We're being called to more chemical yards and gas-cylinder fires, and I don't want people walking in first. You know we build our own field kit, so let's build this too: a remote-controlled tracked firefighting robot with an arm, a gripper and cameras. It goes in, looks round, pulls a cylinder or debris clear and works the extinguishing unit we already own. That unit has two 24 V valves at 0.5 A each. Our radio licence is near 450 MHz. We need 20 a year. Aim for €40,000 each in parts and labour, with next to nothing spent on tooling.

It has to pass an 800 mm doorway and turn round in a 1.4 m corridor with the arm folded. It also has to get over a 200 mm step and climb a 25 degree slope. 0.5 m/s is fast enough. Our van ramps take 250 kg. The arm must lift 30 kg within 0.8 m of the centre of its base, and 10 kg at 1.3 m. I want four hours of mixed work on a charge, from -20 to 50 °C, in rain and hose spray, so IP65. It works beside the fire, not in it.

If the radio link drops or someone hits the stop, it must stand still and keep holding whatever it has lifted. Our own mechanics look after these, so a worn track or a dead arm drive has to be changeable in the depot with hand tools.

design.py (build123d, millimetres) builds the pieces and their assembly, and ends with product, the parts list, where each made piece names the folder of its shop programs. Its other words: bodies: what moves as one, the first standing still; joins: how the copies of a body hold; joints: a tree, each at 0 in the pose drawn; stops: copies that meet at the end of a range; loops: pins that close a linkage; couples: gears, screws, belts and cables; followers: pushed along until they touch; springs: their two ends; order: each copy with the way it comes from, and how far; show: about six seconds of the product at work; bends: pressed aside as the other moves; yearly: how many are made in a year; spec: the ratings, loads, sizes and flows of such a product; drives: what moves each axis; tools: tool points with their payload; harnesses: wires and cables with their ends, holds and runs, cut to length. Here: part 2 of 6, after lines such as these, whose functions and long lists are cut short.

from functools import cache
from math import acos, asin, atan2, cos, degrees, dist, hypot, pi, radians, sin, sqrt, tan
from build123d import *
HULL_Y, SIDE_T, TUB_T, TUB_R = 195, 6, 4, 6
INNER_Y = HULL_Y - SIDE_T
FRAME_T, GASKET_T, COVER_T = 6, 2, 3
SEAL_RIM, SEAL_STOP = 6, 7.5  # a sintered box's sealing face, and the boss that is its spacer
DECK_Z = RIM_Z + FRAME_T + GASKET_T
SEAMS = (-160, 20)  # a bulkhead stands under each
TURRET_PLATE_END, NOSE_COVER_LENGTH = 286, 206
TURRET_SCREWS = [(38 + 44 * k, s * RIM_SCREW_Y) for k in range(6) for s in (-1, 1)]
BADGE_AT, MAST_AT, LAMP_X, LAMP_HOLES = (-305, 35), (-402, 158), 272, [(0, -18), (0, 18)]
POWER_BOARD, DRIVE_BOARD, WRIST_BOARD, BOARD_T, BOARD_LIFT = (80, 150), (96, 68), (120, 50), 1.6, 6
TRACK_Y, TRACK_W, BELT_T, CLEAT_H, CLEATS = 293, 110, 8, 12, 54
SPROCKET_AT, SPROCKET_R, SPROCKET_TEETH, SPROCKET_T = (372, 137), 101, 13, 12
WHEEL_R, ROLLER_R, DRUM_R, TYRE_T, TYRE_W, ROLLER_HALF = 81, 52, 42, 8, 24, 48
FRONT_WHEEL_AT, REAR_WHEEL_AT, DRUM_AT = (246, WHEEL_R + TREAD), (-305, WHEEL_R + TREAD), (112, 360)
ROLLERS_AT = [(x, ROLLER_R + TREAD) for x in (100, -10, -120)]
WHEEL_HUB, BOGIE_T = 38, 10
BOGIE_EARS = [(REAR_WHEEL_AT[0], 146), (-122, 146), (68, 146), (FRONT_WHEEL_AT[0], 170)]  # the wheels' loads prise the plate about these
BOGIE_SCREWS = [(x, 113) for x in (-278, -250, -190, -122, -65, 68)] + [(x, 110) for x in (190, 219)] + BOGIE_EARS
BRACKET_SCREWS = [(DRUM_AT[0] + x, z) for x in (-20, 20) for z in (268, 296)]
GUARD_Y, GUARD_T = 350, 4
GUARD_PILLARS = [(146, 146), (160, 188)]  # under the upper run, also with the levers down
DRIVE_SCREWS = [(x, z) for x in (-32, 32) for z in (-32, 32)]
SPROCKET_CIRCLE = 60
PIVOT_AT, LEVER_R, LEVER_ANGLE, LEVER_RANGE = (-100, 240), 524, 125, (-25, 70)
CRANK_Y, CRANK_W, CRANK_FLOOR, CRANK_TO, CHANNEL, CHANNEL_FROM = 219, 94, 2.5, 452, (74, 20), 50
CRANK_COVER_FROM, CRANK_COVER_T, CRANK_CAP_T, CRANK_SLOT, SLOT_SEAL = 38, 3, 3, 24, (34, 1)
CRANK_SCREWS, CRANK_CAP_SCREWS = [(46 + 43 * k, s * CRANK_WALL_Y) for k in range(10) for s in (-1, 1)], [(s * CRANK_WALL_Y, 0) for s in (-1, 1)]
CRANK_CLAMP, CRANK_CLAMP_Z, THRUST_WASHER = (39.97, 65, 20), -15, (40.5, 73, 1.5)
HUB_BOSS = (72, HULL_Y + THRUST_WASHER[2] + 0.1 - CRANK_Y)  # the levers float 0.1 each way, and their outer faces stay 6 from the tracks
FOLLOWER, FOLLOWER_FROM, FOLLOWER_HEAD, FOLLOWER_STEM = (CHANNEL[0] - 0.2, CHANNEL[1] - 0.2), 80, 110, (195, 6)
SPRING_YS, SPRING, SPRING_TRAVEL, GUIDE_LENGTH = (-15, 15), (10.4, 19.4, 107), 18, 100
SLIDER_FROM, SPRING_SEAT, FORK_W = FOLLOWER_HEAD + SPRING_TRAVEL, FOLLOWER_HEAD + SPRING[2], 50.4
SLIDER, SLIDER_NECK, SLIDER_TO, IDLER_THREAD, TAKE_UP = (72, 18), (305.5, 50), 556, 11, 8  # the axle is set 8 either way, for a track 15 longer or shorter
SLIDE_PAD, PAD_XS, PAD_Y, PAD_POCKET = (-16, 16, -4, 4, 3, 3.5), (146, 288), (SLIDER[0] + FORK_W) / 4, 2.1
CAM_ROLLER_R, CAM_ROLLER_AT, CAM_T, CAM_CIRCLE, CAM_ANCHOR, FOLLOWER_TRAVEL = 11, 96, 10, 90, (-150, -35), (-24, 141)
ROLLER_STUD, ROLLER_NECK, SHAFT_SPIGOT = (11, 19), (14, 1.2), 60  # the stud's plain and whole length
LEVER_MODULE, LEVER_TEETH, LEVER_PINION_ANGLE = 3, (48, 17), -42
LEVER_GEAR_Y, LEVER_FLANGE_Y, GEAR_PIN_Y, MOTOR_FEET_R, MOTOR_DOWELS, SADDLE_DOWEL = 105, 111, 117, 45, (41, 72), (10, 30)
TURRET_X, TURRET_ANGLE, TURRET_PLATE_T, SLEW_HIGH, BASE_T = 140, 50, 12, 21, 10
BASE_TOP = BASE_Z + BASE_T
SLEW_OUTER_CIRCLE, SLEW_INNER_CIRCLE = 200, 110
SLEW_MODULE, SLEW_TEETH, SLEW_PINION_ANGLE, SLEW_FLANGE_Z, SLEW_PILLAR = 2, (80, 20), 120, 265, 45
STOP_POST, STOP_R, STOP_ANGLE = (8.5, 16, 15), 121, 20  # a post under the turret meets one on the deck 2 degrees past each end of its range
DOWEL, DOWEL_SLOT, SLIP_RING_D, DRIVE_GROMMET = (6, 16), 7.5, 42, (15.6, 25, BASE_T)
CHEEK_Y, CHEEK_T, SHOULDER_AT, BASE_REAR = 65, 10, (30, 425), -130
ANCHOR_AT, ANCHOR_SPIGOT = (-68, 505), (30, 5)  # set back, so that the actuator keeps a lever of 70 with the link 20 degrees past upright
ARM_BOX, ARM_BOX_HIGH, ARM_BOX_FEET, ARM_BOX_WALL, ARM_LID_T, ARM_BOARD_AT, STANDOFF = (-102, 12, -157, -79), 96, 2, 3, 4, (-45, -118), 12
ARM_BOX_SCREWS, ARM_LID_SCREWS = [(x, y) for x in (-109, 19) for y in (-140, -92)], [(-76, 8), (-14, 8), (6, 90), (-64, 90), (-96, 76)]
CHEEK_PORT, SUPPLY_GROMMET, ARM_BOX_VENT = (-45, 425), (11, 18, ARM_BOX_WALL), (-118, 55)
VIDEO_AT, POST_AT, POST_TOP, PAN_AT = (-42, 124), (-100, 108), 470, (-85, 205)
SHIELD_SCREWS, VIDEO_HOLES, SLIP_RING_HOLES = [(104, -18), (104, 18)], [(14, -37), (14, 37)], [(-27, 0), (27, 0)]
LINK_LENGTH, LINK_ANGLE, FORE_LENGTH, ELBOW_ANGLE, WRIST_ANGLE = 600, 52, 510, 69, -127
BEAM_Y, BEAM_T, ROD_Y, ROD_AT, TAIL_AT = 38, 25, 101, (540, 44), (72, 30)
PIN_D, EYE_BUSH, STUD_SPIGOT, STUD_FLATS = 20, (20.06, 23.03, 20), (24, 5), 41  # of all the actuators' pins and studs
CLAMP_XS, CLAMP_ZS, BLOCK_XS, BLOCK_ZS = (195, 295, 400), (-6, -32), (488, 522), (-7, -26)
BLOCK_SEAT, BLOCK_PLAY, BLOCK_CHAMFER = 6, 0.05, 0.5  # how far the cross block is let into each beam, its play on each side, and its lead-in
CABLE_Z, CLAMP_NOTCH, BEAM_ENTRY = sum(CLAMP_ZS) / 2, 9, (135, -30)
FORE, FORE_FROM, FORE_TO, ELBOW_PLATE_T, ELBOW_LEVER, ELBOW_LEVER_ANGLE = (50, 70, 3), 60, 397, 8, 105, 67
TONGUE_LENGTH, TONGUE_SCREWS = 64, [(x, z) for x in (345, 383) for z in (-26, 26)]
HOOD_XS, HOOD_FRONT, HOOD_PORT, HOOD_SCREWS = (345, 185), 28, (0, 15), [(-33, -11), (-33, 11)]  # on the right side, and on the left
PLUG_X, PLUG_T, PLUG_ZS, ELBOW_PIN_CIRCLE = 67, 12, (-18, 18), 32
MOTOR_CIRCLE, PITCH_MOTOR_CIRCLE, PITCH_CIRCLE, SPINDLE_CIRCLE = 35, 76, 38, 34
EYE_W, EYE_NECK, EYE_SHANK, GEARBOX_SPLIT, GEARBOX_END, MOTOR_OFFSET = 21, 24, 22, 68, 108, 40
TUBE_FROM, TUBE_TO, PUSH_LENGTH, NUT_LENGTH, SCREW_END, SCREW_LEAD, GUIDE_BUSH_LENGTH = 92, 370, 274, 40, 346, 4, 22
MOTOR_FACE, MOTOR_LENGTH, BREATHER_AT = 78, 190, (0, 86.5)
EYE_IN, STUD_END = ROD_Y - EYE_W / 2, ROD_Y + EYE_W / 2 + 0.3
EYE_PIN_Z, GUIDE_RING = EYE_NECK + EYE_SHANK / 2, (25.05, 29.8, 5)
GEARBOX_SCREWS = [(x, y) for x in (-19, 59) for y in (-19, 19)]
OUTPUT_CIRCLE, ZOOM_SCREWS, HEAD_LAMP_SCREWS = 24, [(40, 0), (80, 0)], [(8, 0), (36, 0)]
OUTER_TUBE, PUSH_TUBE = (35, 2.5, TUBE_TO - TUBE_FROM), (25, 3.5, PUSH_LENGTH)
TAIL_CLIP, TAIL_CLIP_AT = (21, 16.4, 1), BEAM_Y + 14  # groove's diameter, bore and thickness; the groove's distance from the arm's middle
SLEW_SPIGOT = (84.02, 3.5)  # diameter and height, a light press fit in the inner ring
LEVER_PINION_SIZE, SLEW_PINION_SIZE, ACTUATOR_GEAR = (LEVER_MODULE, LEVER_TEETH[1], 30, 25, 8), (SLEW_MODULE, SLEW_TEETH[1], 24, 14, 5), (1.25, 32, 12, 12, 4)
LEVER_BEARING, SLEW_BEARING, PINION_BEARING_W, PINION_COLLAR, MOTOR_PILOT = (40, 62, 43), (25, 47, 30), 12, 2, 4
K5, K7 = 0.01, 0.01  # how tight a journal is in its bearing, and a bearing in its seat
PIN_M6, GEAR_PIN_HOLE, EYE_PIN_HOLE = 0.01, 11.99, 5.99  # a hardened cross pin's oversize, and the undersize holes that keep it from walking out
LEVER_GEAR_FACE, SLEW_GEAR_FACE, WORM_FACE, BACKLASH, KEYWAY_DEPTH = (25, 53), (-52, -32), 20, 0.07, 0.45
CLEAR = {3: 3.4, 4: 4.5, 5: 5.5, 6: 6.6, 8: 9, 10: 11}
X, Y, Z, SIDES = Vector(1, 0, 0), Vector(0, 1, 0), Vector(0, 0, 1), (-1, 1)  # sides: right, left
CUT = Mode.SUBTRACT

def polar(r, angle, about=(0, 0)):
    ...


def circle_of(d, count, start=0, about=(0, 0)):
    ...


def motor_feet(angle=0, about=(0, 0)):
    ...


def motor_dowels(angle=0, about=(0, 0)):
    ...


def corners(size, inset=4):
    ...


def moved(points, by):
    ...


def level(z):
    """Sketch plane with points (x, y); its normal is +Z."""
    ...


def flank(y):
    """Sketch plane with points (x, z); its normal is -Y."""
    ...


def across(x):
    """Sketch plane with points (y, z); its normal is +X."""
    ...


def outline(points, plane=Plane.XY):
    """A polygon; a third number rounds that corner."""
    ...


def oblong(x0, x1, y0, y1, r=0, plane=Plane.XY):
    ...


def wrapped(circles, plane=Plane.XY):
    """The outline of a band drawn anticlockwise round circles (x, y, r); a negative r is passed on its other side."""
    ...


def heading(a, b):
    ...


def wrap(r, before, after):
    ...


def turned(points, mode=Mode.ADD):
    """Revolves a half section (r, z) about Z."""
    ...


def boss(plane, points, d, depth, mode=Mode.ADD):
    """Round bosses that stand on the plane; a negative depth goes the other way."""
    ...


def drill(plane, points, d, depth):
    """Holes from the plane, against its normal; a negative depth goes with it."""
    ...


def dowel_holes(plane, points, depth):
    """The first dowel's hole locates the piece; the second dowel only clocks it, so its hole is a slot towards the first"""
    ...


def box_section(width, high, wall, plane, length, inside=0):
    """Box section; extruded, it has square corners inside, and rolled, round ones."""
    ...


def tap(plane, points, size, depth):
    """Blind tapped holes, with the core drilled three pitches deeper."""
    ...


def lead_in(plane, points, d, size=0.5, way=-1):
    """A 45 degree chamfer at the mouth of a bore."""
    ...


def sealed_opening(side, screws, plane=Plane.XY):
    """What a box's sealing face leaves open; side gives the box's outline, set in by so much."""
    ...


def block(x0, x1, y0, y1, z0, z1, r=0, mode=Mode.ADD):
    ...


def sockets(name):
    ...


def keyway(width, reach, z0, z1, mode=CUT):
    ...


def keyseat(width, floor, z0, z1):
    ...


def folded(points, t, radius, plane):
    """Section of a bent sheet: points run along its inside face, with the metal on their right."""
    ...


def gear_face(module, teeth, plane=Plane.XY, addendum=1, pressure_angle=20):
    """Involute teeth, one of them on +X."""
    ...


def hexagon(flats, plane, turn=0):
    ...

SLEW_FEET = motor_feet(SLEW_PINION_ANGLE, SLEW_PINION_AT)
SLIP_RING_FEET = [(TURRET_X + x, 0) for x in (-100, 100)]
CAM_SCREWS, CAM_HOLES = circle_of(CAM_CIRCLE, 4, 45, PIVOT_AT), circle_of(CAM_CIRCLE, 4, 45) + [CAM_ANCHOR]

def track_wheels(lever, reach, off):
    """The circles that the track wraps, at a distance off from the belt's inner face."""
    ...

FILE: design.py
def track_runs(lever=0, reach=LEVER_R):
    """For each wheel: its circle, the heading onto it, the length of its arc, and the straight after it."""
    wheels = track_wheels(lever, reach, BELT_T / 2)
    pairs = list(zip(wheels, wheels[1:] + wheels[:1]))
    ways = [heading(a, b) for a, b in pairs]
    return [(a, ways[k - 1], abs(a[2]) * radians(wrap(a[2], ways[k - 1], ways[k])), sqrt(dist(a[:2], b[:2]) ** 2 - (a[2] - b[2]) ** 2))
            for k, (a, b) in enumerate(pairs)]


def track_length(lever=0, reach=LEVER_R):
    return sum(arc + straight for _, _, arc, straight in track_runs(lever, reach))


def on_track(s):
    """Place at the distance s along the belt's middle: x along it, y toward the wheels."""
    s %= track_length()
    for (x, y, r), way, arc, straight in track_runs():
        way += degrees(min(s, arc) / r)
        if s <= arc + straight:
            return Location((*polar(max(s - arc, 0), way, polar(r, way - 90, (x, y))), 0), way)
        s -= arc + straight


def lever_reach(lever):
    """How far out the raised wheel must stand for the track to keep its length."""
    short, long = LEVER_R - 60, LEVER_R + 170
    for _ in range(30):
        middle = (short + long) / 2
        short, long = (middle, long) if track_length(lever, middle) < track_length() else (short, middle)
    return short


TRACK_PITCH = track_length() / CLEATS
SPROCKET_WRAP = sum(arc + straight for _, _, arc, straight in track_runs()[:2]) + radians(90 - track_runs()[2][1]) * (SPROCKET_R + BELT_T / 2)
TRACK_WINDOWS = [on_track(SPROCKET_WRAP + k * TRACK_PITCH) for k in range(CLEATS)]
TRACK_CLEATS = [on_track(SPROCKET_WRAP + (k + 0.5) * TRACK_PITCH) for k in range(CLEATS)]


@cache
def make_track():
    with BuildPart() as part:
        half = BELT_T / 2
        belt = wrapped(track_wheels(0, LEVER_R, BELT_T)) - wrapped(track_wheels(0, LEVER_R, 0))
        cleat = outline([(-9.5, -1), (-6, -half - CLEAT_H), (6, -half - CLEAT_H), (9.5, -1)])
        extrude(belt + [place * cleat for place in TRACK_CLEATS], TRACK_W / 2, both=True)
        lug = outline([(-8, 1), (8, 1), (4, half + 10), (-4, half + 10)])  # guide lugs
        extrude([level(z) * place * lug for place in TRACK_CLEATS for z in (-23, 15)], 8)
        extrude([place * oblong(-14, 14, -half - 2, 0) for place in TRACK_WINDOWS], 12, both=True)  # clips round the sprocket's windows
        extrude([place * oblong(-11.5, 11.5, -8, 8) for place in TRACK_WINDOWS], 9, both=True, mode=CUT)
    return part.part


@cache
def make_bogie_plate():
    with BuildPart() as part:
        low = ROLLERS_AT[0][1]
        extrude(wrapped([(*REAR_WHEEL_AT, 27), (ROLLERS_AT[-1][0], low, 27), (ROLLERS_AT[0][0], low, 27), (*FRONT_WHEEL_AT, 27)]), BOGIE_T)
        for x, z in BOGIE_EARS:
            extrude(outline([(x - 26, REAR_WHEEL_AT[1]), (x + 26, REAR_WHEEL_AT[1]), (x + 14, z + 12, 10), (x - 14, z + 12, 10)]), BOGIE_T)
        drill(level(0), [FRONT_WHEEL_AT, REAR_WHEEL_AT, *ROLLERS_AT], 20.2, -BOGIE_T)
        drill(level(0), BOGIE_SCREWS, 8, -BOGIE_T)
    return part.part


@cache
def make_drum_bracket():
    with BuildPart() as part:
        x, z = DRUM_AT
        extrude(outline([(x - 35, 254, 5), (x + 35, 254, 5), (x + 35, z - 10, 10), (x + 18, z + 24, 10), (x - 18, z + 24, 10), (x - 35, z - 10, 10)]), BOGIE_T)
        drill(level(0), [DRUM_AT], 20.2, -BOGIE_T)
        drill(level(0), BRACKET_SCREWS, 8, -BOGIE_T)
    return part.part


def axle_section(root, shoulder):
    """Half section from the collar's root to the circlip's end; z is the distance from the robot's middle."""
    end = TRACK_Y + ROLLER_HALF
    return [(15, root), (15, shoulder - 6), (13, shoulder - 4), (13, shoulder), (10, shoulder), (10, end), (9.5, end), (9.5, end + 1.3),
            (10, end + 1.3), (10, end + 3.5), (9.2, end + 4.3), (0, end + 4.3)]


@cache
def make_axle(seat):
    """Stub axle for a hub of that width."""
    with BuildPart() as part:
        root = HULL_Y + BOGIE_T
        turned([(0, HULL_Y + 1), (9.5, HULL_Y + 1), (10, HULL_Y + 1.5), (10, root), *axle_section(root, TRACK_Y + ROLLER_HALF - seat)])
    return part.part


@cache
def make_idler_axle():
    """A nut draws its collar against the slider, once the draw screw in its cross hole has set it along the slot."""
    with BuildPart() as part:
        near, root = CRANK_Y - SLIDER[1] / 2, CRANK_Y + SLIDER[1] / 2
        end = near - IDLER_THREAD - 4
        shank = [(0, end), (9, end), (10, end + 1), (10, near - 4), (8.9, near - 4), (8.9, near - 1), (9.99, near - 1), (9.99, root)]
        turned([*shank, (18.5, root), (18.5, root + 4), *axle_section(root + 6, TRACK_Y - ROLLER_HALF)])
        drill(across(10), [(0, CRANK_Y)], 8, 20)
    return part.part


def wheel_bore(z0, z1):
    """Seats of two 6004 bearings, from z1 down to z0."""
    seat = 41.98 / 2  # N7
    return [(seat + 0.5, z1), (seat, z1 - 0.5), (seat, z1 - 12), (18, z1 - 12), (18, z0 + 12), (seat, z0 + 12), (seat, z0 + 0.5), (seat + 0.5, z0)]


@cache
def make_roller():
    with BuildPart() as part:
        rim, half, waist = ROLLER_R - TYRE_T - 0.05, ROLLER_HALF, ROLLER_HALF - TYRE_W
        turned([(rim - 0.5, -half), (rim, 0.5 - half), (rim, -waist), (29, -waist), (29, waist), (rim, waist), (rim, half - 0.5), (rim - 0.5, half), *wheel_bore(-half, half)])
    return part.part


@cache
def make_road_wheel():
    with BuildPart() as part:
        rim, top = WHEEL_R - TYRE_T - 0.05, WHEEL_HUB
        turned([(27, 0), (27, top - TYRE_W), (rim - 0.5, top - TYRE_W), (rim, top - TYRE_W + 0.5), (rim, top - 0.5), (rim - 0.5, top), (rim - 7, top),
                (rim - 7, top - 14), (27, top - 14), (27, top), *wheel_bore(0, top)])
    return part.part


@cache
def make_drum():
    with BuildPart() as part:
        half = ROLLER_HALF
        turned([(DRUM_R - 2, -half), (DRUM_R, 2 - half), (DRUM_R, -3), (DRUM_R - 2, -3), (DRUM_R - 2, 3), (DRUM_R, 3), (DRUM_R, half - 2), (DRUM_R - 2, half), *wheel_bore(-half, half)])
    return part.part


@cache
def make_side_guard():
    with BuildPart() as part:
        extrude(outline([(-4, 222, 6), (122, 204, 8), (134, 112, 6), (152, 112, 6), (204, 196, 10), (204, 250, 6), (120, 268, 40), (-4, 284, 6)]), GUARD_T)
        drill(level(0), GUARD_PILLARS, CLEAR[8], -GUARD_T)
    return part.part


@cache
def make_guard_pillar():
    with BuildPart() as part:
        length = GUARD_Y - HULL_Y
        turned([(0, 0), (10.5, 0), (11, 0.5), (11, length - 0.5), (10.5, length), (0, length)])
        tap(level(0), [(0, 0)], 8, -18)
        tap(level(length), [(0, 0)], 8, 18)
    return part.part


@cache
def make_sprocket():
    with BuildPart() as part:
        boss(level(0), [(0, 0)], 2 * SPROCKET_R, SPROCKET_T)
        tooth = outline([(SPROCKET_R - 3, -10.5), (SPROCKET_R + 12, -5, 3), (SPROCKET_R + 12, 5, 3), (SPROCKET_R - 3, 10.5)])
        extrude([Rot(0, 0, 360 * k / SPROCKET_TEETH) * tooth for k in range(SPROCKET_TEETH)], SPROCKET_T)
        drill(level(0), [(0, 0)], 40.2, -SPROCKET_T)
        drill(level(0), circle_of(SPROCKET_CIRCLE, 6), CLEAR[8], -SPROCKET_T)
    return part.part


@cache
def make_drive_housing():
    with BuildPart() as part:
        turned([(31.5, 0), (56, 0), (56, 10), (38, 10), (38, 72), (37, 73), (31.5, 73), (30.99, 72.5), (30.99, 49), (27, 49), (27, 16), (30.99, 16), (30.99, 0.5)])
        drill(level(0), DRIVE_SCREWS, CLEAR[8], -10)
    return part.part


@cache
def make_drive_shaft():
    with BuildPart() as part:
        face, seat, journal = TRACK_Y - SPROCKET_T / 2, HULL_Y + 65, 30.01 / 2  # k5, for two 6206
        turned([(0, 107.5), (14, 107.5), (14.98, 108.5), (14.98, HULL_Y - 2), (journal, HULL_Y), (journal, seat), (18, seat), (18, face - 12), (38, face - 12), (38, face),
                (20, face), (20, face + SPROCKET_T - 1), (19, face + SPROCKET_T), (0, face + SPROCKET_T)])
        drill(level(face), circle_of(SPROCKET_CIRCLE, 6), 8, 12)
        tap(level(107.5), [(0, 0)], 8, -20)
        keyseat(8, 11, 120, 170)
    return part.part


@cache
def make_traction_gearmotor():
    """Its mounting face is z = 0; the motor points to -x."""
    with BuildPart() as part:
        block(-42, 42, -42, 42, -80, 0, 4)
        boss(across(-42), [(0, -45)], 78, -128)
        drill(level(0), [(0, 0)], 44.4, 80)
        drill(level(0), DRIVE_SCREWS, 8, 18)
    return part.part


@cache
def make_traction_output():
    with BuildPart() as part:
        turned([(15, -82), (22, -82), (22, 0), (19.5, 0), (19.5, SIDE_T), (15, SIDE_T)])
        keyway(8, 18.3, -82, SIDE_T)
    return part.part


# ---------------------------------------------------------------- track levers
@cache
def make_cam():
    with BuildPart() as part:
        def roller(lever):
            return polar(CAM_ROLLER_AT + lever_reach(lever) - LEVER_R, LEVER_ANGLE + lever)

        def edge(lever):
            a, b = roller(lever - 0.5), roller(lever + 0.5)
            return polar(CAM_ROLLER_R, degrees(atan2(b[1] - a[1], b[0] - a[0])) + 90, roller(lever))

        lobe = [edge(lever) for lever in range(LEVER_RANGE[0] - 3, LEVER_RANGE[1] + 4, 4)]
        with BuildSketch():
            with BuildLine():
                Spline(lobe)
                FilletPolyline(lobe[-1], (-80, -58), (50, -58), (50, 50), lobe[0], radius=12)
            make_face()
        extrude(amount=CAM_T)
        drill(level(0), [(0, 0)], THRUST_WASHER[1] + 1, -CAM_T)
        drill(level(0), CAM_HOLES, 8, -CAM_T)
    return part.part


@cache
def make_shaft_housing():
    """Its spigot, under z = 0, lines it up in the hull's side and holds the seal."""
    with BuildPart() as part:
        r, end = SHAFT_SPIGOT / 2 - 0.03, 0.5 - SIDE_T
        turned([(26.5, end), (r - 0.5, end), (r, end + 0.5), (r, 0), (CAM_CIRCLE / 2 + 9, 0), (CAM_CIRCLE / 2 + 9, 8), (29, 8), (29, 29), (28, 30), (23.5, 30), (23, 29.5), (23, end + 7), (26, end + 7), (26, end + 0.5)])
        drill(level(0), circle_of(CAM_CIRCLE, 4, 45), CLEAR[8], -8)
    return part.part


@cache
def make_bush(bore, outside, length, flange=0, flange_t=0):
    """Bronze bush, 0.04 tight in its seat; the flange lies under z = 0."""
    with BuildPart() as part:
        r, out, low = bore / 2, outside / 2 + 0.02, -flange_t
        foot = [(r + 0.5, low), (flange / 2, low), (flange / 2, 0), (out, 0)] if flange else [(r + 0.5, 0), (out, 0)]
        turned([*foot, (out, length - 1), (out - 0.4, length), (r + 0.5, length), (r, length - 0.5), (r, low + 0.5)])
    return part.part


@cache
def make_cross_shaft():
    with BuildPart() as part:
        r, end = CRANK_CLAMP[0] / 2, CRANK_Y + CRANK_CLAMP_Z + CRANK_CLAMP[2] + 1
        half = [(r, end - 1), (r - 1, end), (0, end)]
        turned([(r, -z) for r, z in half[::-1]] + half)
        drill(across(20), [(0, GEAR_PIN_Y)], GEAR_PIN_HOLE, 40)
    return part.part


@cache
def make_lever_gear():
    hub, end = LEVER_GEAR_FACE
    with BuildPart() as part:
        extrude(gear_face(LEVER_MODULE, LEVER_TEETH[0], level(hub)), end - hub)
        turned([(0, 0), (31, 0), (31, hub, 1), (34, hub), (34, hub + 1), (0, hub + 1)])
        drill(level(0), [(0, 0)], 40, -end)
        lead_in(level(0), [(0, 0)], 40, way=1)
        lead_in(level(end), [(0, 0)], 40)
        drill(across(31), [(0, GEAR_PIN_Y - LEVER_GEAR_Y)], 12, 62)
    return part.part


@cache
def make_pinion(module, teeth, width, bore, key):
    with BuildPart() as part:
        extrude(gear_face(module, teeth), width)
        drill(level(0), [(0, 0)], bore, -width)
        lead_in(level(0), [(0, 0)], bore, way=1)
        lead_in(level(width), [(0, 0)], bore)
        keyway(key, bore / 2 + KEYWAY_DEPTH * key, 0, width)
    return part.part


def pinion_length(size):
    return size[2] + 2 * (PINION_BEARING_W + PINION_COLLAR)


@cache
def make_sleeve_pinion(size, bearing):
    """Its own two bearings take the teeth's force; the gearmotor's shaft slides into it, and only turns it."""
    (module, teeth, width, bore, key), (journal, _, collar) = size, bearing
    with BuildPart() as part:
        length, r = pinion_length(size), (journal + K5) / 2
        half = [(0, 0), (r - 0.5, 0), (r, 0.5), (r, PINION_BEARING_W), (collar / 2, PINION_BEARING_W)]
        turned(half + [(r, length - z) for r, z in half[::-1]])
        extrude(gear_face(module, teeth, level((length - width) / 2)), width)
        drill(level(0), [(0, 0)], bore, -length)
        lead_in(level(0), [(0, 0)], bore, way=1)
        lead_in(level(length), [(0, 0)], bore)
        keyway(key, bore / 2 + KEYWAY_DEPTH * key, 0, length)
    return part.part


@cache
def make_flange_gearmotor(gearbox, motor, length, flange, pilot, shaft, feet):
    """Planetary gearmotor with three feet; the flange's face is z = 0, and its pilot shuts the pinion's bearing in."""
    with BuildPart() as part:
        boss(level(0), [(0, 0)], 108, -flange)
        boss(level(0), [(0, 0)], gearbox, -length / 2)
        boss(level(0), [(0, 0)], motor, -length)
        boss(level(0), [(0, 0)], pilot - 0.04, MOTOR_PILOT - 0.2)
        drill(level(MOTOR_PILOT), [(0, 0)], pilot - 6, MOTOR_PILOT - 1)
        drill(level(MOTOR_PILOT), [(0, 0)], shaft + 0.2, 30)
        drill(level(0), motor_feet(), feet, flange)
    return part.part


def saddle(high, size, bearing, flat, window):
    """One bore for a pinion's two bearings and its gearmotor's pilot; the gear lies on -x, and reaches in through a window."""
    r, end = (bearing[1] - K7) / 2, MOTOR_PILOT + pinion_length(size)
    turned([(r + 0.5, 0), (54, 0), (54, high), (r - 3, high), (r - 3, end), (r, end), (r, 0.5)])
    block(-60, -flat, -60, 60, 0, high, mode=CUT)
    block(-60, -window, -60, 60, MOTOR_PILOT + PINION_BEARING_W, end - PINION_BEARING_W, mode=CUT)
    drill(level(0), motor_feet(), CLEAR[8], -high)


@cache
def make_lever_motor_saddle():
    with BuildPart() as part:
        high = INNER_Y - LEVER_FLANGE_Y
        saddle(high, LEVER_PINION_SIZE, LEVER_BEARING, 40, 19)
        extrude(Rot(0, 0, LEVER_PINION_ANGLE) * oblong(43, 60, -60, 60), high, mode=CUT)  # clears the bulkhead
        drill(level(high), motor_dowels(), SADDLE_DOWEL[0], SADDLE_DOWEL[1] - SIDE_T + 2)
    return part.part


@cache
def make_slew_motor_saddle():
    with BuildPart() as part:
        saddle(DECK_Z - SLEW_FLANGE_Z, SLEW_PINION_SIZE, SLEW_BEARING, 31, 15)
    return part.part


@cache
def make_motor_shaft(d, inside, length, key, fit=0.01):
    """The output of a gearmotor, with its key; it is tight in its bore, or slides in with a negative fit."""
    with BuildPart() as part:
        boss(level(-inside), [(0, 0)], d + fit, inside + length)
        keyway(key, d / 2 + 0.4 * key, 4, length - 2, Mode.ADD)
    return part.part


@cache
def make_crank_clamp():
    """Keyless locking assembly, as tightened: its screws draw two cones against shaft and hub."""
    with BuildPart() as part:
        bore, d, width = CRANK_CLAMP
        turned([(bore / 2, 0), (d / 2, 0), (d / 2, width), (bore / 2, width)])
        heads = circle_of((bore + d) / 2, 14)
        boss(level(width), heads, 10, 6)
        extrude([Pos(x, y) * hexagon(5, level(width + 6)) for x, y in heads], -3, mode=CUT)
    return part.part


def roller_way(width, plane):
    """A slot of that width along the cam roller's travel."""
    with BuildSketch(plane) as sketch:
        with Locations((CAM_ROLLER_AT + sum(FOLLOWER_TRAVEL) / 2, 0)):
            SlotCenterToCenter(FOLLOWER_TRAVEL[1] - FOLLOWER_TRAVEL[0], width)
    return sketch.sketch


@cache
def make_crank():
    """A milled, hard-anodised slideway, in one piece with its hub. The narrow bore centres it on the cross shaft, and the wide one takes the locking assembly."""
    with BuildPart() as part:
        y, (wide, z), (d, end) = CRANK_W / 2, (size / 2 for size in CHANNEL), HUB_BOSS
        back, face = -z - CRANK_FLOOR, z + CRANK_COVER_T
        extrude(outline([(-y, -y, y - 1), (CRANK_TO, -y), (CRANK_TO, y), (-y, y, y - 1)], level(back)), face - back)
        boss(level(back), [(0, 0)], d, end - back)
        block(CRANK_COVER_FROM, CRANK_TO, -y, y, z, face, mode=CUT)
        block(CHANNEL_FROM, CRANK_TO + 10, -wide, wide, -z, z, 6.5, CUT)
        extrude(roller_way(SLOT_SEAL[0], level(-z)), -SLOT_SEAL[1], mode=CUT)
        extrude(roller_way(CRANK_SLOT, level(-z)), -CRANK_FLOOR, mode=CUT)
        drill(level(-z), [(CHANNEL_FROM + 5, s * (wide - 9)) for s in SIDES], 5, CRANK_FLOOR)  # drains
        drill(level(face), [(0, 0)], 40, face - end)
        drill(level(face), [(0, 0)], CRANK_CLAMP[1], face - CRANK_CLAMP_Z)
        lead_in(level(end), [(0, 0)], 40, way=1)
        lead_in(level(face), [(0, 0)], CRANK_CLAMP[1])
        tap(level(z), CRANK_SCREWS, 3, 9)
        tap(across(CRANK_TO), CRANK_CAP_SCREWS, 4, 11)
    return part.part


@cache
def make_crank_cover():
    with BuildPart() as part:
        block(CRANK_COVER_FROM + 0.2, CRANK_TO, -CRANK_W / 2, CRANK_W / 2, 0, CRANK_COVER_T, 1)
        drill(level(0), CRANK_SCREWS, CLEAR[3], -CRANK_COVER_T)
        lead_in(level(CRANK_COVER_T), CRANK_SCREWS, CLEAR[3], 1.66)
    return part.part


@cache
def make_slot_seal():
    """Shuts the roller's slot; its two lips part round the roller's neck, which rests in a round notch while the levers are stowed."""
    with BuildPart() as part:
        extrude(roller_way(SLOT_SEAL[0] - 0.4, level(0)), SLOT_SEAL[1])
        x0, x1 = (CAM_ROLLER_AT + travel + s * ROLLER_NECK[0] / 2 for travel, s in zip(FOLLOWER_TRAVEL, SIDES))
        block(x0 - 2, x1 + 2, -0.4, 0.4, 0, SLOT_SEAL[1], mode=CUT)
        drill(level(0), [(CAM_ROLLER_AT, 0)], ROLLER_NECK[0], -SLOT_SEAL[1])
    return part.part


@cache
def make_crank_cap():
    """Closes the crank's mouth, and scrapes the slider."""
    with BuildPart() as part:
        y, z = CRANK_W / 2, CHANNEL[1] / 2
        block(-y, y, -z - CRANK_FLOOR, z + CRANK_COVER_T, 0, CRANK_CAP_T, 1)
        y, z = SLIDER_NECK[1] / 2 + 0.15, SLIDER[1] / 2 + 0.15
        block(-y, y, -z, z, 0, CRANK_CAP_T, mode=CUT)
        drill(level(0), CRANK_CAP_SCREWS, CLEAR[4], -CRANK_CAP_T)
    return part.part


@cache
def make_follower():
    """A bronze shoe; its stem, between the springs, keeps it from rocking."""
    with BuildPart() as part:
        y, z, (end, stem) = FOLLOWER[0] / 2, FOLLOWER[1] / 2, FOLLOWER_STEM
        half = [(FOLLOWER_FROM, y, 1), (FOLLOWER_HEAD, y, 1), (FOLLOWER_HEAD, stem / 2, 2.55), (end, stem / 2, 1)]
        extrude(outline([(x, -y, r) for x, y, r in half] + half[::-1]), z, both=True)
        drill(level(-z), [(CAM_ROLLER_AT, 0)], 10, -2 * z)
        drill(across(FOLLOWER_HEAD + 1), [(y, 0) for y in SPRING_YS], 10, FOLLOWER_HEAD + 1 - FOLLOWER_FROM)
    return part.part


# On both faces and both edges of the slider; z points out of the pocket.
SLIDE_PADS = [Plane(origin, x_dir=X, z_dir=out * s) for x in PAD_XS for s in SIDES for origin, out in (
    *(((x, y * PAD_Y, s * (SLIDER[1] / 2 - PAD_POCKET)), Z) for y in SIDES), ((x, s * (SLIDER[0] / 2 - PAD_POCKET), 0), Y))]


@cache
def make_slider():
    """Runs in the crank on twelve acetal pads. Its two tails lie beside the springs, and stop on the follower."""
    with BuildPart() as part:
        y, z, fork, (step, neck), (x0, x1, y0, y1, _, r) = SLIDER[0] / 2, SLIDER[1] / 2, FORK_W / 2, SLIDER_NECK, SLIDE_PAD
        half = [(SPRING_SEAT, fork, 0), (SLIDER_FROM, fork, 1), (SLIDER_FROM, y, 1), (step, y, 1), (step, neck / 2, 4.1), (SLIDER_TO, neck / 2, 16)]
        extrude(outline([(x, -y, r) for x, y, r in half] + half[::-1]), z, both=True)
        drill(level(z), [(SPRING_SEAT - 3.4, s * fork) for s in SIDES], 6.8, 2 * z)  # reliefs, so that the springs' seat is flat to its ends
        with BuildSketch():
            with Locations((LEVER_R, 0)):
                SlotCenterToCenter(2 * TAKE_UP, 20.1)
        extrude(amount=z, both=True, mode=CUT)
        drill(across(SLIDER_TO), [(0, 0)], CLEAR[8], SLIDER_TO - LEVER_R)
        for pad in SLIDE_PADS:
            extrude(oblong(x0 - 0.1, x1 + 0.1, y0 - 0.1, y1 + 0.1, r + 0.1, pad), PAD_POCKET, dir=pad.z_dir, mode=CUT)
    return part.part


@cache
def make_cam_roller():
    with BuildPart() as part:
        neck, high = ROLLER_NECK
        boss(level(0), [(0, 0)], neck, high)
        boss(level(high), [(0, 0)], 2 * CAM_ROLLER_R, 12)
        boss(level(0), [(0, 0)], 10, -ROLLER_STUD[1])
        extrude(hexagon(5, level(high + 12)), -4, mode=CUT)
    return part.part


# ---------------------------------------------------------------- turret
LAMP_SCREWS = moved(LAMP_HOLES, (LAMP_X, 0))
MOTOR_SCREWS, PITCH_MOTOR_SCREWS, SPINDLE_SCREWS = (circle_of(d, 4, 45) for d in (MOTOR_CIRCLE, PITCH_MOTOR_CIRCLE, SPINDLE_CIRCLE))
PITCH_SCREWS, PITCH_DOWELS, OUTPUT_SCREWS = tuple(circle_of(PITCH_CIRCLE, 6, 30)), tuple(circle_of(PITCH_CIRCLE, 2)), tuple(circle_of(OUTPUT_CIRCLE, 4, 45))
OUTER_DOWELS, INNER_DOWELS = circle_of(SLEW_OUTER_CIRCLE, 2, 90), circle_of(SLEW_INNER_CIRCLE, 2)
PLATE_DOWELS = moved(OUTER_DOWELS, (TURRET_X, 0))

VIDEO_SCREWS = moved(VIDEO_HOLES, VIDEO_AT)
ARM_BOARD_SCREWS = moved(corners(DRIVE_BOARD), ARM_BOARD_AT)
ARM_BOX_PORTS = [(-134, 68), (-102, 68)]  # on its front wall: shoulder motor, arm
DECK_STOPS, TURRET_STOP = [polar(STOP_R, s * STOP_ANGLE, (TURRET_X, 0)) for s in SIDES], (-STOP_R, 0)
SHIELD_FOLD = [(94, 2), (118, 2), (118, 58)], 2, 2
SUPPLY_PORT = (CHEEK_PORT[0], CHEEK_PORT[1] - BASE_TOP)


@cache
def make_turret_plate():
    with BuildPart() as part:
        block(SEAMS[1] + 1, TURRET_PLATE_END, -HULL_Y, HULL_Y, 0, TURRET_PLATE_T, 3)
        top = level(TURRET_PLATE_T)
        drill(top, [(TURRET_X, 0)], 140, TURRET_PLATE_T)
        drill(top, TURRET_SCREWS, CLEAR[6], TURRET_PLATE_T)
        drill(top, circle_of(SLEW_OUTER_CIRCLE, 12, 15, (TURRET_X, 0)) + SLEW_FEET + SLIP_RING_FEET + DECK_STOPS, 8, TURRET_PLATE_T)
        dowel_holes(top, PLATE_DOWELS, TURRET_PLATE_T)
        drill(top, LAMP_SCREWS, 4, TURRET_PLATE_T)
        drill(top, [(LAMP_X, 0)], 9, TURRET_PLATE_T)
    return part.part


@cache
def make_slew_outer():
    with BuildPart() as part:
        turned([(81, 0), (112, 0), (112, SLEW_HIGH - 2), (81, SLEW_HIGH - 2)])
        drill(level(0), circle_of(SLEW_OUTER_CIRCLE, 12, 15), CLEAR[8], -10)
        drill(level(10), circle_of(SLEW_OUTER_CIRCLE, 12, 15), 15, -10)
        drill(level(0), OUTER_DOWELS, DOWEL[0], -DOWEL[1] / 2 - 1)
    return part.part


@cache
def make_slew_inner():
    with BuildPart() as part:
        turned([(42, 1), (80.9, 1), (80.9, SLEW_HIGH), (42, SLEW_HIGH)])
        drill(level(0), circle_of(SLEW_INNER_CIRCLE, 8, 22.5), CLEAR[8], -SLEW_HIGH)
        drill(level(SLEW_HIGH), INNER_DOWELS, DOWEL[0], DOWEL[1] / 2)
    return part.part


@cache
def make_slew_gear():
    """Its spigot centres it in the bearing; z = 0 is the face that the screws draw up."""
    low, high = SLEW_GEAR_FACE
    with BuildPart() as part:
        extrude(gear_face(SLEW_MODULE, SLEW_TEETH[0], level(low)), high - low)
        turned([(0, high - 1), (68, high - 1), (68, high), (65, high, 1), (65, 0), (SLEW_SPIGOT[0] / 2, 0), (SLEW_SPIGOT[0] / 2, SLEW_SPIGOT[1]), (SLEW_SPIGOT[0] / 2 - 0.5, 4), (0, 4)])
        turned([(0, low), (61, low), (61, -28, 1), (37, -28), (37, 4), (0, 4)], CUT)
        drill(level(0), circle_of(SLEW_INNER_CIRCLE, 8, 22.5), 8, 28)
    return part.part


@cache
def make_slip_ring_bar():
    with BuildPart() as part:
        extrude(outline([(-110, -10, 4), (0, -34, 60), (110, -10, 4), (110, 10, 4), (0, 34, 60), (-110, 10, 4)]), 5)
        drill(level(0), [(x - TURRET_X, 0) for x, _ in SLIP_RING_FEET], 8.4, -5)
        drill(level(0), [(0, 0)], SLIP_RING_D + 0.4, -5)
        drill(level(0), SLIP_RING_HOLES, 4, -5)
    return part.part


@cache
def make_slip_ring():
    with BuildPart() as part:
        r = SLIP_RING_D / 2
        turned([(0, -25), (r, -25), (r, 0), (r + 11, 0), (r + 11, 3), (r, 3), (r, 45), (8.1, 45), (8.1, 25), (0, 25)])
        drill(level(0), SLIP_RING_HOLES, CLEAR[4], -3)
    return part.part


@cache
def make_turret_base():
    with BuildPart() as part:
        x0, x1, y0, _ = ARM_BOX
        lid = y0 - GASKET_T - ARM_LID_T
        with BuildSketch():
            Circle(125)
            add(outline([(BASE_REAR, -115, 10), (x0 - 12, lid + 14, 10), (x0 + 2, lid, 6), (x1 + 14, lid, 6), (x1 + 14, 0), (BASE_REAR, 0)]))
            add(outline([(BASE_REAR, 0), (-10, 0), (-10, 170, 4), (-78, 170, 10), (BASE_REAR, 128, 20)]))
        extrude(amount=BASE_T)
        top = level(BASE_T)
        drill(top, circle_of(SLEW_INNER_CIRCLE, 8, 22.5), CLEAR[8], BASE_T)
        drill(top, [(0, 0)], DRIVE_GROMMET[1], BASE_T)
        dowel_holes(top, INNER_DOWELS, BASE_T)
        drill(top, [TURRET_STOP], 8, BASE_T)
        drill(top, SHIELD_SCREWS + ARM_BOX_SCREWS + VIDEO_SCREWS, 4, BASE_T)
        drill(top, [POST_AT], 20, BASE_T)
    return part.part


@cache
def make_cheek():
    with BuildPart() as part:
        (x, z), (ax, az) = SHOULDER_AT, ANCHOR_AT
        extrude(outline([(ax - 24, BASE_TOP), (92, BASE_TOP), (x + 44, z + 22, 36), (ax + 58, z + 56, 30), (ax + 22, az + 30, 26), (ax - 30, az + 30, 26)]), CHEEK_T)
        drill(level(0), [SHOULDER_AT], 25, -CHEEK_T)
        drill(level(0), [ANCHOR_AT], ANCHOR_SPIGOT[0] + 0.2, -CHEEK_T)
        drill(level(0), [CHEEK_PORT], 22, -CHEEK_T)
    return part.part


@cache
def make_anchor_boss():
    """Welded to the cheek, it holds the stud right up to the eye; z is the distance from the arm's middle."""
    with BuildPart() as part:
        (d, spigot), root, seat, r = ANCHOR_SPIGOT, CHEEK_Y + CHEEK_T, EYE_IN - 0.2, PIN_D / 2
        turned([(r + 0.5, root - spigot), (d / 2 - 0.5, root - spigot), (d / 2, root - spigot + 0.5), (d / 2, root), (22, root), (22, seat - 5), (15, seat), (r, seat), (r, root - spigot + 0.5)])
    return part.part


@cache
def make_anchor_stud():
    """Pressed through its boss from behind, so that it has no shoulder where it is bent most: 160 MPa at the actuator's peak."""
    with BuildPart() as part:
        head, r = CHEEK_Y + CHEEK_T - ANCHOR_SPIGOT[1], PIN_D / 2
        turned([(0, head - 4), (12.5, head - 4), (13, head - 3.5), (13, head), (r + 0.015, head), (r + 0.015, EYE_IN - 1), (r - 0.02, EYE_IN), (r - 0.02, STUD_END - 0.5), (r - 0.5, STUD_END), (0, STUD_END)])
        tap(level(STUD_END), [(0, 0)], 8, 15)
    return part.part


@cache
def make_anchor_cap():
    with BuildPart() as part:
        turned([(4.5, 0), (15, 0), (15, 2.5), (23, 2.5), (23, 11), (19, 15), (8, 15), (8, 7), (4.5, 7)])
    return part.part


def arm_box_side(inset):
    """The arm box's outline in (x, z), set in by so much."""
    x0, x1, low, top = ARM_BOX[0] + inset, ARM_BOX[1] - inset, ARM_BOX_FEET + inset, ARM_BOX_HIGH - inset
    return outline([(x0, low, 2.5), (x1, low, 2.5), (x1, top, 2.5), (x0 + 36 - 0.8 * inset, top, 2.5), (x0, top - 16 + 0.35 * inset, 2.5)])


@cache
def make_arm_box():
    """A closed shell on four feet, sealed by its paint, and open only on its outer side."""
    with BuildPart() as part:
        (x0, x1, y0, y1), wall = ARM_BOX, ARM_BOX_WALL
        mouth = flank(y0)
        extrude(mouth * arm_box_side(0), y0 - y1)
        extrude(flank(y0 + wall) * arm_box_side(wall), y0 - y1 + 2 * wall, mode=CUT)
        extrude(sealed_opening(arm_box_side, ARM_LID_SCREWS, mouth), -wall, mode=CUT)
        boss(mouth, ARM_LID_SCREWS, 10, -7)
        boss(mouth, ARM_LID_SCREWS, SEAL_STOP, GASKET_T)
        drill(flank(y0 - GASKET_T), ARM_LID_SCREWS, 5, 7)
        for x, y in ARM_BOX_SCREWS:
            block(x - 5 - 5 * (x > 0), x + 5 + 5 * (x < 0), y - 7, y + 7, 0, ARM_BOX_FEET + wall, 1.5)
        drill(level(0), ARM_BOX_SCREWS, CLEAR[4], -ARM_BOX_FEET - wall)
        drill(level(ARM_BOX_FEET), ARM_BOARD_SCREWS, CLEAR[3], -wall)
        drill(across(x1), ARM_BOX_PORTS, 16.4, wall)
        drill(across(x0), [ARM_BOX_VENT], 12.3, -wall)
        drill(flank(y1), [SUPPLY_PORT], SUPPLY_GROMMET[1], -wall)
    return part.part


@cache
def make_arm_box_lid():
    """Comes off sideways, from under the shoulder's actuator, and leaves every plug in place."""
    with BuildPart() as part:
        extrude(arm_box_side(0), ARM_LID_T)
        drill(level(0), ARM_LID_SCREWS, CLEAR[4], -ARM_LID_T)
    return part.part


@cache
def make_video_encoder():
    with BuildPart() as part:
        block(-28, 28, -44, 44, 0, 70, 3)
        block(-22, 22, -38, 38, 68.5, 70, 2, CUT)
        drill(level(0), VIDEO_HOLES, CLEAR[4], -5)
        drill(level(5), VIDEO_HOLES, 9, -65)
        sockets("Video encoder")
    return part.part


@cache
def make_cable_shield():
    with BuildPart() as part:
        extrude(folded(*SHIELD_FOLD, flank(0)), 36, both=True)
        for s in SIDES:
            extrude(outline([(s * 26, 58), (s * 36, 58), (s * 36, 48)], across(118)), 2, mode=CUT)
        drill(level(0), SHIELD_SCREWS, CLEAR[4], -2)
    return part.part


@cache
def make_pin(d, length, head, circle=0):
    """Joint pin; a washer and an M8 screw close its far end. Three screws on that circle in its head keep it from turning."""
    with BuildPart() as part:
        r = d / 2 - 0.02
        turned([(0, -4), (head / 2 - 1, -4), (head / 2, -3), (head / 2, 0), (r, 0), (r, length - 1), (r - 1, length), (0, length)])
        tap(level(length), [(0, 0)], 8, 18)
        if circle:
            drill(level(0), circle_of(circle, 3), CLEAR[4], 4)
    return part.part


# ---------------------------------------------------------------- lower link
ELBOW_PIN_SCREWS = circle_of(ELBOW_PIN_CIRCLE, 3, 0, (LINK_LENGTH, 0))


def block_section(plane, play=0):
    return oblong(BLOCK_XS[0] - 10 + play, BLOCK_XS[1] + 10 - play, BLOCK_ZS[1] - 10 + play, BLOCK_ZS[0] + 8 - play, 3, plane)


@cache
def make_beam(s):
    """The right (-1) or left (1) beam."""
    with BuildPart() as part:
        inner, outer, way = flank(s * BEAM_Y), flank(s * (BEAM_Y + BEAM_T)), -s * BEAM_T
        x, z = ROD_AT
        shape = [(-48, -46, 46), (185, -64, 200), (LINK_LENGTH + 24, -41, 6), (LINK_LENGTH + 36, -26, 6), (LINK_LENGTH + 36, 20, 6), (LINK_LENGTH + 22, 34, 6),
                 (x + 32, 34, 12), (x + 16, z + 23, 16), (x - 16, z + 23, 16), (x - 36, 34, 20), (140, 52, 200), (-48, 47, 46)]
        extrude(outline(shape, inner), way)
        extrude(outline([(115, -51, 12), (185, -56, 60), (468, -42, 12), (468, 29, 12), (140, 45, 60), (115, 44, 12)], inner), way * 0.8, mode=CUT)
        extrude(block_section(inner), -s * BLOCK_SEAT, mode=CUT)
        drill(inner, [(0, 0)], 32, -way)
        drill(inner, [(LINK_LENGTH, 0)], 20, -way)
        drill(inner, [TAIL_AT], PIN_D, s * (14 if s > 0 else BEAM_T))  # the tail pin draws out to the right
        drill(outer, [ROD_AT], STUD_SPIGOT[0], -s * (STUD_SPIGOT[1] + 0.5))
        drill(inner, [ROD_AT], 20, -way)  # M20 x 1.5
        drill(inner, [(x, z) for x in BLOCK_XS for z in BLOCK_ZS], CLEAR[6], -way)
        drill(inner, [(x, z) for x in CLAMP_XS for z in CLAMP_ZS], CLEAR[5], -way)
        if s < 0:
            tap(outer, ELBOW_PIN_SCREWS, 4, 10)
            drill(inner, [BEAM_ENTRY], 20, -way)
            boss(flank(-TAIL_CLIP_AT), [TAIL_AT], TAIL_CLIP[0], TAIL_CLIP[2] + 0.1, CUT)
            lead_in(outer, [TAIL_AT], PIN_D, way=s)
        lead_in(outer, [(0, 0)], 32, way=s)
        lead_in(outer, [(LINK_LENGTH, 0)], 20, way=s)
    return part.part


@cache
def make_cross_block():
    """Its seats in the beams take the shear and the twist between them; the screws only hold it in."""
    with BuildPart() as part:
        end = BEAM_Y + BLOCK_SEAT
        extrude(block_section(flank(0), BLOCK_PLAY), end, both=True)
        chamfer(part.faces().filter_by(Axis.Y).edges(), BLOCK_CHAMFER)
        for s in SIDES:
            tap(flank(s * end), [(x, z) for x in BLOCK_XS for z in BLOCK_ZS], 6, -s * 18)
        drill(across(BLOCK_XS[0] - 10), [(0, CABLE_Z)], 18, -60)
    return part.part


@cache
def make_cable_clamp():
    """The right beam's hold the loom; the left one's are free for the hose of a tool."""
    with BuildPart() as part:
        block(-7, 7, -19, 19, 0, 12, 3)
        block(-7, 7, -CLAMP_NOTCH / 2, CLAMP_NOTCH / 2, 0, CLAMP_NOTCH, mode=CUT)
        drill(level(0), [(0, z - CABLE_Z) for z in CLAMP_ZS], 5, -12)
    return part.part


@cache
def make_rod_stud():
    """Screwed into the beam with 250 N m, so that its flange stays seated; the journal runs out in a fillet."""
    with BuildPart() as part:
        (d, spigot), root, seat, r = STUD_SPIGOT, BEAM_Y + BEAM_T, EYE_IN - 0.3, PIN_D / 2 - 0.02
        tail = [(0, BEAM_Y), (9, BEAM_Y), (10, BEAM_Y + 1), (10, root - spigot - 3), (8.9, root - spigot - 3), (8.9, root - spigot), (d / 2 - 0.5, root - spigot), (d / 2 - 0.01, root - spigot + 0.5)]
        turned([*tail, (d / 2 - 0.01, root), (23, root), (23, root + 9), (14, seat), (r, seat, 1), (r, STUD_END - 0.5), (r - 0.5, STUD_END), (0, STUD_END)])
        for s in SIDES:
            block(-24, 24, s * STUD_FLATS / 2, s * 24, root, seat, mode=CUT)
        tap(level(STUD_END), [(0, 0)], 8, 15)
    return part.part


@cache
def make_plain_pin(length, grooves=0):
    """A pin about z = 0, with circlip grooves that far from its middle, or else a thread to draw it out by."""
    with BuildPart() as part:
        r = PIN_D / 2 - 0.02
        half = [(r, grooves), (9.5, grooves), (9.5, grooves + 1.3), (r, grooves + 1.3)] if grooves else []
        half += [(r, length / 2 - 0.5), (r - 0.5, length / 2), (0, length / 2)]
        turned([(r, -z) for r, z in half[::-1]] + half)
        if not grooves:
            tap(level(-length / 2), [(0, 0)], 8, -9)
    return part.part


# ---------------------------------------------------------------- screw actuator
@cache
def make_eye(tail):
    """Its bore lies along y, its shank along z. The tail eye's is a plain spigot, pinned in one of two holes for the motor's side;
    the rod eye's is threaded M20 x 1.5, and its joint keeps the push tube from turning with the screw."""
    with BuildPart() as part:
        relief, end = EYE_NECK + 3, EYE_NECK + EYE_SHANK
        shank = [(9.99, EYE_NECK), (9.99, end - 1.5), (9, end - 0.5), (0, end - 0.5)] if tail else [(8.9, EYE_NECK), (8.9, relief), (10, relief), (10, end - 1), (9, end), (0, end)]
        turned([(0, -19), (19, -19, 15), (19, 12), (12.5, EYE_NECK), *shank])
        for s in SIDES:
            block(-20, 20, s * EYE_W / 2, s * 20, -20, relief, mode=CUT)
        drill(flank(-EYE_W / 2), [(0, 0)], round(EYE_BUSH[1]), EYE_W)
        if tail:
            drill(flank(-10), [(0, EYE_PIN_Z)], 6, 20)
            drill(across(10), [(0, EYE_PIN_Z)], 6, 20)
    return part.part


@cache
def make_gear_cover():
    with BuildPart() as part:
        block(-25, MOTOR_OFFSET + 25, -25, 25, EYE_NECK, GEARBOX_SPLIT, 6)
        extrude(wrapped([(0, 0, 22.5), (MOTOR_OFFSET, 0, 22.5)], level(GEARBOX_SPLIT)), -14.6, mode=CUT)
        drill(level(GEARBOX_SPLIT), [(0, 0)], 24, 22)
        drill(level(EYE_NECK), [(0, 0)], 20, -EYE_SHANK)
        lead_in(level(EYE_NECK), [(0, 0)], 20, way=1)
        drill(flank(-25), [(0, EYE_PIN_Z)], EYE_PIN_HOLE, 50)
        drill(level(EYE_NECK), GEARBOX_SCREWS, CLEAR[5], EYE_NECK - GEARBOX_SPLIT)
    return part.part


@cache
def make_gear_case():
    with BuildPart() as part:
        back, front, motor = level(GEARBOX_SPLIT), level(GEARBOX_END), (MOTOR_OFFSET, 0)
        block(-25, MOTOR_OFFSET + 25, -25, 25, GEARBOX_SPLIT, GEARBOX_END, 6)
        drill(front, [(0, 0)], 35.1, GEARBOX_END - TUBE_FROM)
        drill(front, [(0, 0)], 26.4, GEARBOX_END - 81)
        drill(back, [(0, 0)], 26.4, -7)
        drill(back, [(0, 0)], 14, -20)
        drill(front, [motor], 42.6, GEARBOX_END - MOTOR_FACE)
        drill(back, [motor], 22, -20)
        drill(back, moved(MOTOR_SCREWS, motor), CLEAR[4], -20)
        drill(back, moved(MOTOR_SCREWS, motor), 8, -4.5)
        tap(back, GEARBOX_SCREWS, 5, -13)
        drill(flank(25), [BREATHER_AT], 6, -15)
        lead_in(front, [(0, 0)], 35.1)
    return part.part


@cache
def make_small_gearmotor(gearbox, motor, screws, thread):
    """Gearbox and motor, each as its diameter and how far it reaches; the face is z = 0 and the shaft points to -z."""
    with BuildPart() as part:
        boss(level(0), [(0, 0)], *gearbox)
        boss(level(0), [(0, 0)], *motor)
        boss(level(0), [(0, 0)], 21.9, -2)
        drill(level(-2), [(0, 0)], 12.2, -22)
        drill(level(0), screws, thread, -9)
    return part.part


@cache
def make_lead_screw():
    """Ball screw 16 x 4, with its machined end and keyseat; the thread is drawn plain"""
    with BuildPart() as part:
        turned([(0, 47.5), (5, 47.5), (5, 54.2), (6, 54.2), (6, 90), (8, 90), (8, SCREW_END), (0, SCREW_END)])
        keyseat(4, 3.5, 55, 65)
    return part.part


@cache
def make_screw_nut():
    with BuildPart() as part:
        turned([(8.05, 0), (14.5, 0), (14.5, NUT_LENGTH), (11, NUT_LENGTH), (11, NUT_LENGTH + 22), (8.05, NUT_LENGTH + 22)])
    return part.part


@cache
def make_outer_tube():
    with BuildPart() as part:
        d, wall, length = OUTER_TUBE
        boss(level(TUBE_FROM), [(0, 0)], d, length)
        drill(level(TUBE_TO), [(0, 0)], d - 2 * wall, length)
    return part.part


@cache
def make_push_tube():
    with BuildPart() as part:
        d, wall, length = PUSH_TUBE
        boss(level(0), [(0, 0)], d, length)
        drill(level(0), [(0, 0)], d - 2 * wall, -length)
        tap(level(0), [(0, 0)], 22, -25)
        tap(level(length), [(0, 0)], 20, 25)
    return part.part


@cache
def make_guide_bush():
    with BuildPart() as part:
        end = -GUIDE_BUSH_LENGTH
        turned([(13.1, end), (14.5, end), (14.95, end + 1), (14.95, 0), (17.5, 0), (17.5, 6), (16.5, 7), (15, 7), (15, 3), (12.6, 3), (12.6, end + 0.5)])
    return part.part


def gas_spring_eye():
    boss(flank(7.5), [(0, 0)], 34, 15)
    boss(flank(EYE_W / 2), [(0, 0)], 27, EYE_W)
    drill(flank(-EYE_W / 2), [(0, 0)], PIN_D, EYE_W)
    for s in SIDES:
        lead_in(flank(s * EYE_W / 2), [(0, 0)], PIN_D, 0.8, s)


@cache
def make_gas_spring():
    with BuildPart() as part:
        turned([(0, 12), (7, 12), (7, 20), (14, 28), (14, 392), (10.1, 392), (10.1, 130), (0, 130)])
        gas_spring_eye()
    return part.part


@cache
def make_gas_spring_rod():
    with BuildPart() as part:
        turned([(0, 12), (7, 12), (7, 20), (10, 24), (10, 290), (0, 290)])
        gas_spring_eye()
    return part.part


# ---------------------------------------------------------------- forearm
ELBOW_EYE, PLUG_SCREWS = polar(ELBOW_LEVER, ELBOW_LEVER_ANGLE), [(PLUG_X, z) for z in PLUG_ZS]


@cache
def make_forearm():
    with BuildPart() as part:
        y, wall = FORE[0] / 2, FORE[2]
        box_section(*FORE, across(FORE_FROM), FORE_TO - FORE_FROM)
        drill(flank(-y), TONGUE_SCREWS + PLUG_SCREWS, CLEAR[5], 2 * y)
        for s, x in zip(SIDES, HOOD_XS):
            drill(flank(s * y), [(x - s * along, z) for along, z in HOOD_SCREWS], 3, -s * wall)
            extrude(oblong(x - 22, x + 22, -13, 13, 8, flank(s * y)), s * wall, mode=CUT)
    return part.part


@cache
def make_forearm_plug():
    """Shuts the elbow's end of the forearm."""
    with BuildPart() as part:
        x, y = (size / 2 - FORE[2] - 0.2 for size in FORE[:2])
        block(-x, x, -y, y, -PLUG_T / 2, PLUG_T / 2, 1)
        for s in SIDES:
            tap(across(s * x), [(z, 0) for z in PLUG_ZS], 5, s * 11)
    return part.part


@cache
def make_elbow_plate():
    with BuildPart() as part:
        extrude(wrapped([(0, 0, 32), (120, -22, 8), (120, 22, 8), (*ELBOW_EYE, 19)]), ELBOW_PLATE_T)
        drill(level(0), [(0, 0)], 36.2, -ELBOW_PLATE_T)
        drill(level(0), [ELBOW_EYE], PIN_D, -ELBOW_PLATE_T)
        drill(level(0), PLUG_SCREWS, CLEAR[5], -ELBOW_PLATE_T)
    return part.part


@cache
def make_elbow_hub():
    with BuildPart() as part:
        half = FORE[0] / 2 + ELBOW_PLATE_T
        turned([(13.5, -half), (18, -half), (18, half), (13.5, half), (13, half - 0.5), (13, 0.5 - half)])
    return part.part


@cache
def make_cable_hood():
    """Stands over a slot in the forearm's side, about the slot's middle."""
    with BuildPart() as part:
        extrude(outline([(-42, 0), (HOOD_FRONT, 0), (HOOD_FRONT, 31, 3), (-4, 31, 10), (-26, 5), (-42, 5)], flank(0)), 18, both=True)
        extrude(outline([(-22, 0), (HOOD_FRONT - 3, 0), (HOOD_FRONT - 3, 28), (-3, 28, 8), (-22, 4)], flank(0)), 15, both=True, mode=CUT)
        drill(across(HOOD_FRONT), [HOOD_PORT], 16.4, 3)
        drill(level(0), HOOD_SCREWS, CLEAR[3], -5)
    return part.part


PITCH_END = FORE_TO - FORE_LENGTH
